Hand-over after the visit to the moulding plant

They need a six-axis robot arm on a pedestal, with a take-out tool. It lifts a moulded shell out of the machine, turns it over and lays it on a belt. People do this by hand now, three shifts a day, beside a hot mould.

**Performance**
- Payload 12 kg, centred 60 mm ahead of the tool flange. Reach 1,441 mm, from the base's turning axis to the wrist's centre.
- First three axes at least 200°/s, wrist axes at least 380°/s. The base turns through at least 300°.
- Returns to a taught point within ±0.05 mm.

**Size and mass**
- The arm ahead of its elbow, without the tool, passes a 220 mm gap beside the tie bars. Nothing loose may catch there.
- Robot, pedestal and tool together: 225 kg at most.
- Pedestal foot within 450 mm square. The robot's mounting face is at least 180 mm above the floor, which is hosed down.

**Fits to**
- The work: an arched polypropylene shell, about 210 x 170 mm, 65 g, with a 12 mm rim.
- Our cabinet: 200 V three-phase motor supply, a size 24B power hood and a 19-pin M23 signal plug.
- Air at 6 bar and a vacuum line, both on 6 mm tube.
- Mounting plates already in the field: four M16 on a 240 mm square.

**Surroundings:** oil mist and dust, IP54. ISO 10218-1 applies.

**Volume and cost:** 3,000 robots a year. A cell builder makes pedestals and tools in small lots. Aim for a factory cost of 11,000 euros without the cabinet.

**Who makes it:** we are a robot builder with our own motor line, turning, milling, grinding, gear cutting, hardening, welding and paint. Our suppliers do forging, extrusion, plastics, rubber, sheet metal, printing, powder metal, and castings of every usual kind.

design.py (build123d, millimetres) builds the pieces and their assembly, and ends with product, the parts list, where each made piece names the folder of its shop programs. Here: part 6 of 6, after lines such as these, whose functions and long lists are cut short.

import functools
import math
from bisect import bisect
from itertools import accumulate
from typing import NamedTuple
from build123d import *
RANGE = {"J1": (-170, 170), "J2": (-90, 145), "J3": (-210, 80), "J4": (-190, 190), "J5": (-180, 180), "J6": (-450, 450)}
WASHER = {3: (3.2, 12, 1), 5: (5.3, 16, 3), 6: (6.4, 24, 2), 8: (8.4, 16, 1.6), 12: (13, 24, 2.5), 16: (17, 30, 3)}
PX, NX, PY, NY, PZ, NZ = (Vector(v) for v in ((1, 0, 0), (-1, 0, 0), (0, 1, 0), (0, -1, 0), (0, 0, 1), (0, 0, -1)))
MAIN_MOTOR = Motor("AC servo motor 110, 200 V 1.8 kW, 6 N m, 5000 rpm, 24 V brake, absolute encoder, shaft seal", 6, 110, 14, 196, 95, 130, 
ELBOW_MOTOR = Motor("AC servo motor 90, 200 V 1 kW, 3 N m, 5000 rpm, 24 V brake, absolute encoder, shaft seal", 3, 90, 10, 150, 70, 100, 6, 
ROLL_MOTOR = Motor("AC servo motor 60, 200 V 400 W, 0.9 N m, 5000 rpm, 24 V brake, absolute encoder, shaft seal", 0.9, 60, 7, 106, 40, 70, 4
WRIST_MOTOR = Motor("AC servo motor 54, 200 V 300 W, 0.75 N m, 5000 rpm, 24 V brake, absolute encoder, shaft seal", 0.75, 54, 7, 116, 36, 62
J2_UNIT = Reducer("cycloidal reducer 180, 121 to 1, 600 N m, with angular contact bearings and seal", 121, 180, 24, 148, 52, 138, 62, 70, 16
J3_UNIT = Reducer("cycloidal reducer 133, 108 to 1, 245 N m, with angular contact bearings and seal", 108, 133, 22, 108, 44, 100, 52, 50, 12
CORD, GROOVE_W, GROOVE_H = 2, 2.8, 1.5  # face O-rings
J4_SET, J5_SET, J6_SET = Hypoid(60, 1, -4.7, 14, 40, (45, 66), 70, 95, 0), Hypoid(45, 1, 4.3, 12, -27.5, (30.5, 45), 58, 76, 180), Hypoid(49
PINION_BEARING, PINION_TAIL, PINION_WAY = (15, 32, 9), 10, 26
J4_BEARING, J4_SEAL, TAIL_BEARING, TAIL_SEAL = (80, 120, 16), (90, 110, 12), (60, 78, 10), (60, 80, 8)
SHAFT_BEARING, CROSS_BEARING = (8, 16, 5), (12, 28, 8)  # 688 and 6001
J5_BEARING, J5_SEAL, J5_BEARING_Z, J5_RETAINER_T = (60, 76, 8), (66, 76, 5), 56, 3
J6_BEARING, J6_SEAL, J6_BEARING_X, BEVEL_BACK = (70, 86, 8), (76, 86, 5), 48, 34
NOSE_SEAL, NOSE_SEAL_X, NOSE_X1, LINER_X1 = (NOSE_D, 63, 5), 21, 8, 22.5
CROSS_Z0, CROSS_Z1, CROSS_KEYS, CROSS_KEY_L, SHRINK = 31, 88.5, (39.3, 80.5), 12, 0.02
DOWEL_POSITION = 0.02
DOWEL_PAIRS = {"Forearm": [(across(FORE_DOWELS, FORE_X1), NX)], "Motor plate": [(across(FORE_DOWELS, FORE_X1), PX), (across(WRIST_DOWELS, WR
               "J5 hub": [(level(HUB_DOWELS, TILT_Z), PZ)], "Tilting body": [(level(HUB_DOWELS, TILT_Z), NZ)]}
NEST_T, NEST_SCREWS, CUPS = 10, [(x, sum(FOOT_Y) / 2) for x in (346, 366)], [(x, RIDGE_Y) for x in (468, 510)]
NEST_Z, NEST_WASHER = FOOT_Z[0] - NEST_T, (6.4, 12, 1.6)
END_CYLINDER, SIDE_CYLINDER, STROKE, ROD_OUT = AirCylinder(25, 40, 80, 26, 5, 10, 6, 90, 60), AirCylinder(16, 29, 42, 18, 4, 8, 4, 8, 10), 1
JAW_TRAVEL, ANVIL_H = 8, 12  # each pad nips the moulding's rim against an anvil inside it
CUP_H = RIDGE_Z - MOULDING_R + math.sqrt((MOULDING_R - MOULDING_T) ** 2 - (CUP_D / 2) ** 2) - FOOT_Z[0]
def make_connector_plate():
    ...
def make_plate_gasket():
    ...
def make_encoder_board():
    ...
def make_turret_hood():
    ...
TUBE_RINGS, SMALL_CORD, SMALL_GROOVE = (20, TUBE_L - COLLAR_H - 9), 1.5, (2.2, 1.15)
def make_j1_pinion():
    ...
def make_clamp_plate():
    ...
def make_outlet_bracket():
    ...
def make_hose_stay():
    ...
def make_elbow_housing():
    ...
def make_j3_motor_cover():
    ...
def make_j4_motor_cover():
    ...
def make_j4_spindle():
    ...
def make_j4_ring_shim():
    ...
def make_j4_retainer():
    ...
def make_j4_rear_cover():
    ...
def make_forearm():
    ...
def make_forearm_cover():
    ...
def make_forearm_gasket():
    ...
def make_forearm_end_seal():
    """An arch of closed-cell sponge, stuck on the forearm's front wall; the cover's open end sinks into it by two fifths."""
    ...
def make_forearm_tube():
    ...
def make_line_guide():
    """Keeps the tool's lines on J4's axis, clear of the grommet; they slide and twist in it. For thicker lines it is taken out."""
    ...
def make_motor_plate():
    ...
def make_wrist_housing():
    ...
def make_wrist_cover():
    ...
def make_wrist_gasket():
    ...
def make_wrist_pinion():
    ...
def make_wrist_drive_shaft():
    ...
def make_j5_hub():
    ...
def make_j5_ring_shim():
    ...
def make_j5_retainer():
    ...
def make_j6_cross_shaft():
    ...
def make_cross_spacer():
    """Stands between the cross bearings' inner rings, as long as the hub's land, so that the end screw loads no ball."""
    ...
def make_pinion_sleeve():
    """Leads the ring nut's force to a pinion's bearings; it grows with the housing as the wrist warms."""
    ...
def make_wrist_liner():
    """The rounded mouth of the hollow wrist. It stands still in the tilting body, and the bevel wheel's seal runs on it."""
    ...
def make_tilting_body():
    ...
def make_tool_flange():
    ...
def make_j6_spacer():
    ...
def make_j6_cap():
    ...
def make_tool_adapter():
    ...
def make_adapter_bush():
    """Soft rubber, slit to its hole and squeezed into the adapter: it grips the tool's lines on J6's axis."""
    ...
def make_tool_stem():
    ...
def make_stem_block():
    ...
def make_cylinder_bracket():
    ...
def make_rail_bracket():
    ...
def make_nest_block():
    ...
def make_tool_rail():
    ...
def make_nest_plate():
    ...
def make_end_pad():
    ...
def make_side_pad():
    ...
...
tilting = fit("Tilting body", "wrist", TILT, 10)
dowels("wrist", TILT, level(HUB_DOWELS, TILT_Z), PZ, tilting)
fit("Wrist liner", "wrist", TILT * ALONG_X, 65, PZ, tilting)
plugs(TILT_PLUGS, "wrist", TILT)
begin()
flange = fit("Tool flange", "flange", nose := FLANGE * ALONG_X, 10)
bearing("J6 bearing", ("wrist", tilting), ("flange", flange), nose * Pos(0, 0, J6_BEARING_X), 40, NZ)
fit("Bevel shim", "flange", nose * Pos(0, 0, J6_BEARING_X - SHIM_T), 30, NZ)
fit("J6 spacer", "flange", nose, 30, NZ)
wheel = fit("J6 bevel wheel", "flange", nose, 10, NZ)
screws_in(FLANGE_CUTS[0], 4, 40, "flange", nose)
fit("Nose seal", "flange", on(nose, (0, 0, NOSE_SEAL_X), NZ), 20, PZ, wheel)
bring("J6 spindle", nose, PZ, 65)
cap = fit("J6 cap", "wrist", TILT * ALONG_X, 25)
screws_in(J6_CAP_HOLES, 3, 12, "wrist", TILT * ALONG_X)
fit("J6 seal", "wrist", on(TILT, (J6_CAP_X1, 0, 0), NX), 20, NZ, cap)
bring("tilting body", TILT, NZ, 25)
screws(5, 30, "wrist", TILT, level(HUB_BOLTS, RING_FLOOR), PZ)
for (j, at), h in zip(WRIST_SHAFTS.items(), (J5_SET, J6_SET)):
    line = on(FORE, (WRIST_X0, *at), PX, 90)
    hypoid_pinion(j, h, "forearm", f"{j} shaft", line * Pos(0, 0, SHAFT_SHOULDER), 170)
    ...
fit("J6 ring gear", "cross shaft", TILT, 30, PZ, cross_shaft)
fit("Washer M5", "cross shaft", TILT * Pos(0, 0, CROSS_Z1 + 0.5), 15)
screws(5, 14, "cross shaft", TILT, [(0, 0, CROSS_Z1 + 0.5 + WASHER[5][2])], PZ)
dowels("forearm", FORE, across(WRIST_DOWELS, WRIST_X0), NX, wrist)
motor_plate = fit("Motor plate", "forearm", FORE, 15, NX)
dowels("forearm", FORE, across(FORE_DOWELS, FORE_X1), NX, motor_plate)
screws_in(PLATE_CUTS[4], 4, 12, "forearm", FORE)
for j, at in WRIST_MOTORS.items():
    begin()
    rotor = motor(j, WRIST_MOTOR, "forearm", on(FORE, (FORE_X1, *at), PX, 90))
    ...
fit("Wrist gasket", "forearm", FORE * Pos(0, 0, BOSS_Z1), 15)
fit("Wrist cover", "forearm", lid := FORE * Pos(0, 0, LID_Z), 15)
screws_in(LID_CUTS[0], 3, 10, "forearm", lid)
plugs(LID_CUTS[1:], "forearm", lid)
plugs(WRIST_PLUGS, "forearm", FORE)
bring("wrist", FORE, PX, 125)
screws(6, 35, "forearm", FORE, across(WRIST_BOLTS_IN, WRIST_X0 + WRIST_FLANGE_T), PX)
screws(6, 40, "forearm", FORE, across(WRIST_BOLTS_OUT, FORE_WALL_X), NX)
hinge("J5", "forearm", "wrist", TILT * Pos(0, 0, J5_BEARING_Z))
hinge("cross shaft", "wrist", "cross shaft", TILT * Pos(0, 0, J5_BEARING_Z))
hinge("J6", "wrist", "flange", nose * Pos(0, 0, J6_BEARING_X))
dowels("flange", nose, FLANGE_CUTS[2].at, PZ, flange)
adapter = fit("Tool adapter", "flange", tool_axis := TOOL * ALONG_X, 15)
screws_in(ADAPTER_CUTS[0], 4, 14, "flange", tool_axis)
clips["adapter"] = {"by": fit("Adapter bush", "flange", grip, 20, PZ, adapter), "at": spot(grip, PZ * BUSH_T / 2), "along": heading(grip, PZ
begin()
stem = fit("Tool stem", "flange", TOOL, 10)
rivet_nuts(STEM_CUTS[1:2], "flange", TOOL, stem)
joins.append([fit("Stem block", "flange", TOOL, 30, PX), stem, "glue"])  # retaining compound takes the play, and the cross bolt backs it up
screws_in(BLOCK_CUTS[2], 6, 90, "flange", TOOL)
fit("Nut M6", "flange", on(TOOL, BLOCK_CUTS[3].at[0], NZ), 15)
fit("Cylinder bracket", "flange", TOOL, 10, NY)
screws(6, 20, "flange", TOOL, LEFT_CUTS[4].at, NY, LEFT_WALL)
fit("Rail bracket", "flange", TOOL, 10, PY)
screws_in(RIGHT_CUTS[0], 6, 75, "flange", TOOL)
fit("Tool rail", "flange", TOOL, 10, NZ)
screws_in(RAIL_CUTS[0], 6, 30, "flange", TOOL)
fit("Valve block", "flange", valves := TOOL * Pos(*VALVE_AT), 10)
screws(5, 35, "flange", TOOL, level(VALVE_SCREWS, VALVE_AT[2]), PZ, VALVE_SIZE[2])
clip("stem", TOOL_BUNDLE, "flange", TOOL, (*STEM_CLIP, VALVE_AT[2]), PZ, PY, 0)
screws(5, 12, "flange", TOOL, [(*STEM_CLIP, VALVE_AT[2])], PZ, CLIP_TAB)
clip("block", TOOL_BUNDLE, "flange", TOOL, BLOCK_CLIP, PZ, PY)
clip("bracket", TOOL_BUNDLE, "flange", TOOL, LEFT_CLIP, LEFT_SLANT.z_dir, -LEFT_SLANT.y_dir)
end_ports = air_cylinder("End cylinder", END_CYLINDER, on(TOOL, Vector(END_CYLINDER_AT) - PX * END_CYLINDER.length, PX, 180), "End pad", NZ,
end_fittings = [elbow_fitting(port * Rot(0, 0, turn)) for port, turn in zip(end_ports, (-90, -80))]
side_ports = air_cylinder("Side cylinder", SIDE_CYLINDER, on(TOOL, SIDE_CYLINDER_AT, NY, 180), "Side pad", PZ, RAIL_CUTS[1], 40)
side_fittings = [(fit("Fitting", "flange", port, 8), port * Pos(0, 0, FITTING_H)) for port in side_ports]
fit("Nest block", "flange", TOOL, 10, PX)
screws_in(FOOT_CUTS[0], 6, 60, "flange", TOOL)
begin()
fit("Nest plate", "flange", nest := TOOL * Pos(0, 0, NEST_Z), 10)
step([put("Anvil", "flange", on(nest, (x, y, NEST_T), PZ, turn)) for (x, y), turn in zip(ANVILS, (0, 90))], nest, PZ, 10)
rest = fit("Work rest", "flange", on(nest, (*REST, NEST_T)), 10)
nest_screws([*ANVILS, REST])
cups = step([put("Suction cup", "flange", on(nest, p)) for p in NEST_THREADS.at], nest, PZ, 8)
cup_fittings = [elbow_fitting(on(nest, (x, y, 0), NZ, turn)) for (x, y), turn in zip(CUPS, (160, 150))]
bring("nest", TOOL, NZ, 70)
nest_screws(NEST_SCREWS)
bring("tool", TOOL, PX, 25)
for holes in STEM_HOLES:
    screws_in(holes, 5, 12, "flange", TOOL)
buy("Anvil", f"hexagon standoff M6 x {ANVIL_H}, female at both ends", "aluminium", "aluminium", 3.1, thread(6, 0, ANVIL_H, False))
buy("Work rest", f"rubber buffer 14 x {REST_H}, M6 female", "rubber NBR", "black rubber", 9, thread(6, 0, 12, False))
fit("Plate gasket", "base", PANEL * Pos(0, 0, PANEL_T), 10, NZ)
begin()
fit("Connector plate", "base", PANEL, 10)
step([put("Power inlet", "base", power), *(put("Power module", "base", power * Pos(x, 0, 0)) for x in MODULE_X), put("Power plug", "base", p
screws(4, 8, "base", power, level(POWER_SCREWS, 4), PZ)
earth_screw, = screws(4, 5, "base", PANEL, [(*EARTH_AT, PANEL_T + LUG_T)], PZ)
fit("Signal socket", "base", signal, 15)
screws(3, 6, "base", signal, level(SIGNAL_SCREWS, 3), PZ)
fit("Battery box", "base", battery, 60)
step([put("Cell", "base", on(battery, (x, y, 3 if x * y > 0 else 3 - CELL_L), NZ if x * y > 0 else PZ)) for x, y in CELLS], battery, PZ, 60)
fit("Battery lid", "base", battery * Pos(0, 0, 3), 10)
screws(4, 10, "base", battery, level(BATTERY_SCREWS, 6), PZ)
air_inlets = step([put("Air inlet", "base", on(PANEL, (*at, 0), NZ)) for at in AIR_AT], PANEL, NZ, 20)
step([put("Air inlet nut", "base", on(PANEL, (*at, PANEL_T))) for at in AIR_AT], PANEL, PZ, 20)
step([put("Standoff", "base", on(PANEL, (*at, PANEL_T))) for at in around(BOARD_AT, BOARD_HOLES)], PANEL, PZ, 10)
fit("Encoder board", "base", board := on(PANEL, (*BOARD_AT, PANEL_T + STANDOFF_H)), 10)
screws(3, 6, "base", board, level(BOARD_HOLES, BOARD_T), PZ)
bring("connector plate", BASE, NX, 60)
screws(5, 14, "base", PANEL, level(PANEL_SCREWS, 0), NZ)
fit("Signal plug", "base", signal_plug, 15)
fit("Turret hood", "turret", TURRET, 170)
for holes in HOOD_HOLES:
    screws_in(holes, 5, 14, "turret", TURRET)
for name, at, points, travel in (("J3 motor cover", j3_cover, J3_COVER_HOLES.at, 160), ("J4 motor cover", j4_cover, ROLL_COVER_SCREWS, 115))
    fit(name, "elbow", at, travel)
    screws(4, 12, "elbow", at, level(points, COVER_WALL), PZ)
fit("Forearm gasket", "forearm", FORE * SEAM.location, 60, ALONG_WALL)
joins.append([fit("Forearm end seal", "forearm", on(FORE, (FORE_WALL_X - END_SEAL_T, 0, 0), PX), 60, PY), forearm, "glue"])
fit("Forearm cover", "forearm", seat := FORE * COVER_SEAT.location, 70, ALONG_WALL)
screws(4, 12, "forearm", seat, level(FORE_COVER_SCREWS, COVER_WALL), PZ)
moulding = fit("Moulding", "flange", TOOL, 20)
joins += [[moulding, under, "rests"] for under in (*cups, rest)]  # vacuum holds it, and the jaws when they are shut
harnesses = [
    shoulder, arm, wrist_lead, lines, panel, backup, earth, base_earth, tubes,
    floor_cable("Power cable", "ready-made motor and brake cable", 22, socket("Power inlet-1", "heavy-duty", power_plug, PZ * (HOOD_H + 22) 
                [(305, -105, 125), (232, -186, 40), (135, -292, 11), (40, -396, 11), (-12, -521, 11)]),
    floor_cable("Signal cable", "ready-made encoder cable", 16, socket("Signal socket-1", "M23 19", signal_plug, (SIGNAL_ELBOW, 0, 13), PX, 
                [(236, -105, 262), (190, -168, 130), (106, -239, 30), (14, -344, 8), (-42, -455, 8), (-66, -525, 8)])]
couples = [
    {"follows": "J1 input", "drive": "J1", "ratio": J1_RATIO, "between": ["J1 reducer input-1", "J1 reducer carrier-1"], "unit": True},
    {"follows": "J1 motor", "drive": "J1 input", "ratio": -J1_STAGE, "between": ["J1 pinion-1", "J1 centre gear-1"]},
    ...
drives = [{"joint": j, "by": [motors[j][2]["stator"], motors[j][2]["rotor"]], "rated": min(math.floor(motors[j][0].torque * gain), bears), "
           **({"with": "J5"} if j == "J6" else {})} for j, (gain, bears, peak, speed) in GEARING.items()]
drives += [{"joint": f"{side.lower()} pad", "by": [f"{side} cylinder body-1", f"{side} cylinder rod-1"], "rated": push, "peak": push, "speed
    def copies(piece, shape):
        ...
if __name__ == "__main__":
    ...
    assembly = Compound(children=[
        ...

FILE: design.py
        *copies("O-ring 128", make_o_ring(128, CORD)),  # O-ring 128
        *copies("O-ring 142", make_o_ring(J2_UNIT.body_d - 2 * GROOVE_H, CORD)),  # O-ring 142
        *copies("J3 reducer case", make_reducer_case(J3_UNIT)),  # J3 reducer case
        *copies("J3 reducer carrier", make_reducer_carrier(J3_UNIT)),  # J3 reducer carrier
        *copies("O-ring 56", make_o_ring(56, CORD)),  # O-ring 56
        *copies("O-ring 103", make_o_ring(J3_UNIT.body_d - 2 * GROOVE_H, CORD)),  # O-ring 103
        *copies("Clamp plate", make_clamp_plate()),  # Clamp plate
        *copies("Main motor case", make_motor_case(MAIN_MOTOR)),  # Main motor case
        *copies("Main motor stator", make_motor_stator(MAIN_MOTOR)),  # Main motor stator
        *copies("Main motor brake", make_motor_brake(MAIN_MOTOR)),  # Main motor brake
        *copies("Main motor encoder", make_motor_encoder(MAIN_MOTOR)),  # Main motor encoder
        *copies("Main motor cap", make_motor_cap(MAIN_MOTOR)),  # Main motor cap
        *copies("Main motor rotor", make_motor_rotor(MAIN_MOTOR)),  # Main motor rotor
        *copies("Main motor bearing", make_motor_bearing(MAIN_MOTOR)),  # Main motor bearing
        *copies("Key 6", make_key(19, 25)),  # Key 6
        *copies("O-ring 100", make_o_ring(100, CORD)),  # O-ring 100
        *copies("J2 reducer input", make_reducer_input(J2_UNIT)),  # J2 reducer input
        *copies("Washer M8", make_washer(*WASHER[8])),  # Washer M8
        *copies("J1 pinion", make_j1_pinion()),  # J1 pinion
        *copies("Washer M6", make_washer(*WASHER[6])),  # Washer M6
        *copies("Elbow housing", make_elbow_housing()),  # Elbow housing
        *copies("J4 bearing outer", make_bearing_ring(J4_BEARING, True)),  # J4 bearing outer
        *copies("J4 bearing inner", make_bearing_ring(J4_BEARING, False)),  # J4 bearing inner
        *copies("J4 retainer", make_j4_retainer()),  # J4 retainer
        *copies("J4 seal", make_lip_seal(J4_SEAL)),  # J4 seal
        *copies("J4 spindle", make_j4_spindle()),  # J4 spindle
        *copies("J4 ring gear", make_j4_ring_gear()),  # J4 ring gear
        *copies("Circlip", make_circlip()),  # Circlip
        *copies("J4 rear cover", make_j4_rear_cover()),  # J4 rear cover
        *copies("Tail bearing outer", make_bearing_ring(TAIL_BEARING, True)),  # Tail bearing outer
        *copies("Tail bearing inner", make_bearing_ring(TAIL_BEARING, False)),  # Tail bearing inner
        *copies("Tail seal", make_lip_seal(TAIL_SEAL)),  # Tail seal
        *copies("O-ring 136", make_o_ring(136, SMALL_CORD)),  # O-ring 136
        *copies("Guide hose", make_guide_hose()),  # Guide hose
        *copies("Hose stay", make_hose_stay()),  # Hose stay
        *copies("Outlet bracket", make_outlet_bracket()),  # Outlet bracket
        *copies("Cable gland", make_cable_gland()),  # Cable gland
        *copies("Roll motor case", make_motor_case(ROLL_MOTOR)),  # Roll motor case
        *copies("Roll motor stator", make_motor_stator(ROLL_MOTOR)),  # Roll motor stator
        *copies("Roll motor brake", make_motor_brake(ROLL_MOTOR)),  # Roll motor brake
        *copies("Roll motor encoder", make_motor_encoder(ROLL_MOTOR)),  # Roll motor encoder
        *copies("Roll motor cap", make_motor_cap(ROLL_MOTOR)),  # Roll motor cap
        *copies("Roll motor rotor", make_motor_rotor(ROLL_MOTOR)),  # Roll motor rotor
        *copies("Roll motor bearing", make_motor_bearing(ROLL_MOTOR)),  # Roll motor bearing
        *copies("Key 2", make_key(8, 10)),  # Key 2
        *copies("O-ring 45", make_o_ring(45, CORD)),  # O-ring 45
        *copies("J4 hypoid pinion", make_hypoid_pinion(J4_SET)),  # J4 hypoid pinion
        *copies("Pinion bearing outer", make_bearing_ring(PINION_BEARING, True)),  # Pinion bearing outer
        *copies("Pinion bearing inner", make_bearing_ring(PINION_BEARING, False)),  # Pinion bearing inner
        *copies("Elbow motor case", make_motor_case(ELBOW_MOTOR)),  # Elbow motor case
        *copies("Elbow motor stator", make_motor_stator(ELBOW_MOTOR)),  # Elbow motor stator
        *copies("Elbow motor brake", make_motor_brake(ELBOW_MOTOR)),  # Elbow motor brake
        *copies("Elbow motor encoder", make_motor_encoder(ELBOW_MOTOR)),  # Elbow motor encoder
        *copies("Elbow motor cap", make_motor_cap(ELBOW_MOTOR)),  # Elbow motor cap
        *copies("Elbow motor rotor", make_motor_rotor(ELBOW_MOTOR)),  # Elbow motor rotor
        *copies("Elbow motor bearing", make_motor_bearing(ELBOW_MOTOR)),  # Elbow motor bearing
        *copies("Key 5", make_key(14, 20)),  # Key 5
        *copies("O-ring 75", make_o_ring(75, CORD)),  # O-ring 75
        *copies("J3 reducer input", make_reducer_input(J3_UNIT)),  # J3 reducer input
        *copies("Forearm", make_forearm()),  # Forearm
        *copies("Forearm tube", make_forearm_tube()),  # Forearm tube
        *copies("Line guide", make_line_guide()),  # Line guide
        *copies("Grommet", make_grommet()),  # Grommet
        *copies("Wrist housing", make_wrist_housing()),  # Wrist housing
        *copies("J5 bearing outer", make_bearing_ring(J5_BEARING, True)),  # J5 bearing outer
        *copies("J5 bearing inner", make_bearing_ring(J5_BEARING, False)),  # J5 bearing inner
        *copies("J5 retainer", make_j5_retainer()),  # J5 retainer
        *copies("Countersunk screw", make_countersunk_screw()),  # Countersunk screw
        *copies("J5 seal", make_lip_seal(J5_SEAL)),  # J5 seal
        *copies("J5 hub", make_j5_hub()),  # J5 hub
        *copies("Cross bearing outer", make_bearing_ring(CROSS_BEARING, True)),  # Cross bearing outer
        *copies("Cross bearing inner", make_bearing_ring(CROSS_BEARING, False)),  # Cross bearing inner
        *copies("J6 cross shaft", make_j6_cross_shaft()),  # J6 cross shaft
        *copies("Cross spacer", make_cross_spacer()),  # Cross spacer
        *copies("Key 4", make_key(12, CROSS_KEY_L)),  # Key 4
        *copies("J6 bevel pinion", make_j6_bevel_pinion()),  # J6 bevel pinion
        *copies("J5 ring gear", make_j5_ring_gear()),  # J5 ring gear
        *copies("Tilting body", make_tilting_body()),  # Tilting body
        *copies("Dowel", make_dowel()),  # Dowel
        *copies("Tool flange", make_tool_flange()),  # Tool flange
        *copies("J6 bearing outer", make_bearing_ring(J6_BEARING, True)),  # J6 bearing outer
        *copies("J6 bearing inner", make_bearing_ring(J6_BEARING, False)),  # J6 bearing inner
        *copies("J6 spacer", make_j6_spacer()),  # J6 spacer
        *copies("J6 bevel wheel", make_j6_bevel_wheel()),  # J6 bevel wheel
        *copies("Wrist liner", make_wrist_liner()),  # Wrist liner
        *copies("Nose seal", make_lip_seal(NOSE_SEAL)),  # Nose seal
        *copies("J6 cap", make_j6_cap()),  # J6 cap
        *copies("J6 seal", make_lip_seal(J6_SEAL)),  # J6 seal
        *copies("Shim", make_shim(*SHIMS["Shim"])),  # Shim
        *copies("J4 ring shim", make_j4_ring_shim()),  # J4 ring shim
        *copies("J5 ring shim", make_j5_ring_shim()),  # J5 ring shim
        *copies("Cross shim", make_shim(*SHIMS["Cross shim"])),  # Cross shim
        *copies("Bevel shim", make_shim(*SHIMS["Bevel shim"])),  # Bevel shim
        *copies("Lock nut", make_lock_nut()),  # Lock nut
        *copies("Ring nut", make_ring_nut()),  # Ring nut
        *copies("Pinion sleeve", make_pinion_sleeve()),  # Pinion sleeve
        *copies("Wrist drive shaft", make_wrist_drive_shaft()),  # Wrist drive shaft
        *copies("J5 hypoid pinion", make_hypoid_pinion(J5_SET)),  # J5 hypoid pinion
        *copies("Shaft bearing outer", make_bearing_ring(SHAFT_BEARING, True)),  # Shaft bearing outer
        *copies("Shaft bearing inner", make_bearing_ring(SHAFT_BEARING, False)),  # Shaft bearing inner
        *copies("J6 hypoid pinion", make_hypoid_pinion(J6_SET)),  # J6 hypoid pinion
        *copies("J6 ring gear", make_j6_ring_gear()),  # J6 ring gear
        *copies("Washer M5", make_washer(*WASHER[5])),  # Washer M5
        *copies("Motor plate", make_motor_plate()),  # Motor plate
        *copies("Wrist motor case", make_motor_case(WRIST_MOTOR)),  # Wrist motor case
        *copies("Wrist motor stator", make_motor_stator(WRIST_MOTOR)),  # Wrist motor stator
        *copies("Wrist motor brake", make_motor_brake(WRIST_MOTOR)),  # Wrist motor brake
        *copies("Wrist motor encoder", make_motor_encoder(WRIST_MOTOR)),  # Wrist motor encoder
        *copies("Wrist motor cap", make_motor_cap(WRIST_MOTOR)),  # Wrist motor cap
        *copies("Wrist motor rotor", make_motor_rotor(WRIST_MOTOR)),  # Wrist motor rotor
        *copies("Wrist motor bearing", make_motor_bearing(WRIST_MOTOR)),  # Wrist motor bearing
        *copies("O-ring 41", make_o_ring(41, CORD)),  # O-ring 41
        *copies("Wrist pinion", make_wrist_pinion()),  # Wrist pinion
        *copies("Washer M3", make_washer(*WASHER[3])),  # Washer M3
        *copies("Nest washer", make_washer(*NEST_WASHER)),  # Nest washer
        *copies("Wrist gasket", make_wrist_gasket()),  # Wrist gasket
        *copies("Wrist cover", make_wrist_cover()),  # Wrist cover
        *copies("Tool stem", make_tool_stem()),  # Tool stem
        *copies("Adapter bush", make_adapter_bush()),  # Adapter bush
        *copies("Tool adapter", make_tool_adapter()),  # Tool adapter
        *copies("Stem block", make_stem_block()),  # Stem block
        *copies("Tool rail", make_tool_rail()),  # Tool rail
        *copies("Valve block", make_valve_block()),  # Valve block
        *copies("Clip 12", make_clip(12)),  # Clip 12
        *copies("End cylinder body", make_cylinder_body(END_CYLINDER)),  # End cylinder body
        *copies("End cylinder rod", make_cylinder_rod(END_CYLINDER)),  # End cylinder rod
        *copies("End pad", make_end_pad()),  # End pad
        *copies("Fitting", make_fitting()),  # Fitting
        *copies("Cylinder bracket", make_cylinder_bracket()),  # Cylinder bracket
        *copies("Rail bracket", make_rail_bracket()),  # Rail bracket
        *copies("Elbow fitting", make_elbow_fitting()),  # Elbow fitting
        *copies("Side cylinder body", make_cylinder_body(SIDE_CYLINDER)),  # Side cylinder body
        *copies("Side cylinder rod", make_cylinder_rod(SIDE_CYLINDER)),  # Side cylinder rod
        *copies("Side pad", make_side_pad()),  # Side pad
        *copies("Nest plate", make_nest_plate()),  # Nest plate
        *copies("Nest block", make_nest_block()),  # Nest block
        *copies("Anvil", make_post(ANVIL_H)),  # Anvil
        *copies("Suction cup", make_suction_cup()),  # Suction cup
        *copies("Work rest", make_work_rest()),  # Work rest
        *copies("Connector plate", make_connector_plate()),  # Connector plate
        *copies("Plate gasket", make_plate_gasket()),  # Plate gasket
        *copies("Power inlet", make_power_inlet()),  # Power inlet
        *copies("Power module", make_power_module()),  # Power module
        *copies("Power plug", make_power_plug()),  # Power plug
        *copies("Signal socket", make_signal_socket()),  # Signal socket
        *copies("Battery box", make_battery_box()),  # Battery box
        *copies("Cell", make_cell()),  # Cell
        *copies("Battery lid", make_battery_lid()),  # Battery lid
        *copies("Air inlet", make_air_inlet()),  # Air inlet
        *copies("Air inlet nut", make_air_inlet_nut()),  # Air inlet nut
        *copies("Standoff", make_standoff()),  # Standoff
        *copies("Encoder board", make_encoder_board()),  # Encoder board
        *copies("Signal plug", make_signal_plug()),  # Signal plug
        *copies("Turret hood", make_turret_hood()),  # Turret hood
        *copies("Rivet nut", make_rivet_nut()),  # Rivet nut
        *copies("J3 motor cover", make_j3_motor_cover()),  # J3 motor cover
        *copies("J4 motor cover", make_j4_motor_cover()),  # J4 motor cover
        *copies("Forearm gasket", make_forearm_gasket()),  # Forearm gasket
        *copies("Forearm end seal", make_forearm_end_seal()),  # Forearm end seal
        *copies("Forearm cover", make_forearm_cover()),  # Forearm cover
        *copies("Moulding", make_moulding()),  # Moulding
        *copies("Screw M3x6", make_cap_screw(3, 6)),  # Screw M3x6
        *copies("Screw M3x8", make_cap_screw(3, 8)),  # Screw M3x8
        *copies("Screw M3x10", make_cap_screw(3, 10)),  # Screw M3x10
        *copies("Screw M3x12", make_cap_screw(3, 12)),  # Screw M3x12
        *copies("Screw M4x5", make_cap_screw(4, 5)),  # Screw M4x5
        *copies("Screw M4x8", make_cap_screw(4, 8)),  # Screw M4x8
        *copies("Screw M4x10", make_cap_screw(4, 10)),  # Screw M4x10
        *copies("Screw M4x12", make_cap_screw(4, 12)),  # Screw M4x12
        *copies("Screw M4x14", make_cap_screw(4, 14)),  # Screw M4x14
        *copies("Screw M4x16", make_cap_screw(4, 16)),  # Screw M4x16
        *copies("Screw M4x40", make_cap_screw(4, 40)),  # Screw M4x40
        *copies("Screw M5x12", make_cap_screw(5, 12)),  # Screw M5x12
        *copies("Screw M5x14", make_cap_screw(5, 14)),  # Screw M5x14
        *copies("Screw M5x16", make_cap_screw(5, 16)),  # Screw M5x16
        *copies("Screw M5x30", make_cap_screw(5, 30)),  # Screw M5x30
        *copies("Screw M5x35", make_cap_screw(5, 35)),  # Screw M5x35
        *copies("Screw M6x10", make_cap_screw(6, 10)),  # Screw M6x10
        *copies("Screw M6x12", make_cap_screw(6, 12)),  # Screw M6x12
        *copies("Screw M6x16", make_cap_screw(6, 16)),  # Screw M6x16
        *copies("Screw M6x20", make_cap_screw(6, 20)),  # Screw M6x20
        *copies("Screw M6x30", make_cap_screw(6, 30)),  # Screw M6x30
        *copies("Screw M6x35", make_cap_screw(6, 35)),  # Screw M6x35
        *copies("Screw M6x40", make_cap_screw(6, 40)),  # Screw M6x40
        *copies("Screw M6x60", make_cap_screw(6, 60)),  # Screw M6x60
        *copies("Screw M6x75", make_cap_screw(6, 75)),  # Screw M6x75
        *copies("Screw M6x90", make_cap_screw(6, 90)),  # Screw M6x90
        *copies("Screw M8x25", make_cap_screw(8, 25)),  # Screw M8x25
        *copies("Screw M8x30", make_cap_screw(8, 30)),  # Screw M8x30
        *copies("Screw M8x60", make_cap_screw(8, 60)),  # Screw M8x60
        *copies("Screw M8x65", make_cap_screw(8, 65)),  # Screw M8x65
        *copies("Screw M10x70", make_cap_screw(10, 70)),  # Screw M10x70
        *copies("Screw M12x45", make_cap_screw(12, 45)),  # Screw M12x45
        *copies("Screw M16x45", make_cap_screw(16, 45)),  # Screw M16x45
    ])

    product = {
        "name": "Six-axis hollow-wrist robot, 12 kg, with a take-out tool",
        "yearly": 3000,  # of the robot; a cell builder makes pedestal and tool in small lots
        "pieces": pieces,
        "bodies": bodies,
        "joins": joins,
        "joints": sorted(joints, key=lambda joint: (joint["name"] not in RANGE, joint["name"])),
        "couples": couples,
        "drives": drives,
        "tools": [{"on": "Tool flange-1", "at": spot(TOOL, (60, 0, 0)), "payload_kg": 12}],
        "harnesses": harnesses,
        "order": order[0],
        "tolerances": {piece: {"general": "ISO 2768-mK", "features": [{"at": Vector(p) + into * 3, "size": "H7", "position": DOWEL_POSITION} for points, into in pairs for p in points]} for piece, pairs in DOWEL_PAIRS.items()},
        "stands": False,
        "mounted": [foot, *anchors],
        "show": [{"move": {"J1": -75, "J2": -32, "J3": 24, "J4": 92, "J5": -83, "J6": 0}, "seconds": 1.4},
                 {"move": {"J2": 8, "J3": -14, "J5": -70}, "seconds": 0.8},
                 {"move": {"end pad": JAW_TRAVEL, "side pad": JAW_TRAVEL}, "seconds": 0.3},
                 {"move": {"J2": -35, "J3": 20, "J5": -83}, "seconds": 0.8},
                 {"move": {"J1": 30, "J2": 22, "J3": 2, "J4": 0, "J5": -30, "J6": 180}, "seconds": 1.5},
                 {"move": {"end pad": 0, "side pad": 0}, "seconds": 0.3},
                 {"move": {"J1": 0, "J2": 0, "J3": 0, "J5": 0, "J6": 0}, "seconds": 1.1}],
        "spec": {"grams": 200000,
                 "volts": 200,
                 "ip": 54,
                 "flows": [{"of": "air", "bar": 0.6, "in": spot(nest, (*at, NEST_T + CUP_H - 8)), "out": spot(mouth, NZ * 2), "bore": 2.5} for at, (_, mouth) in zip(CUPS, cup_fittings)]}}  # suction: the bar are below the room's
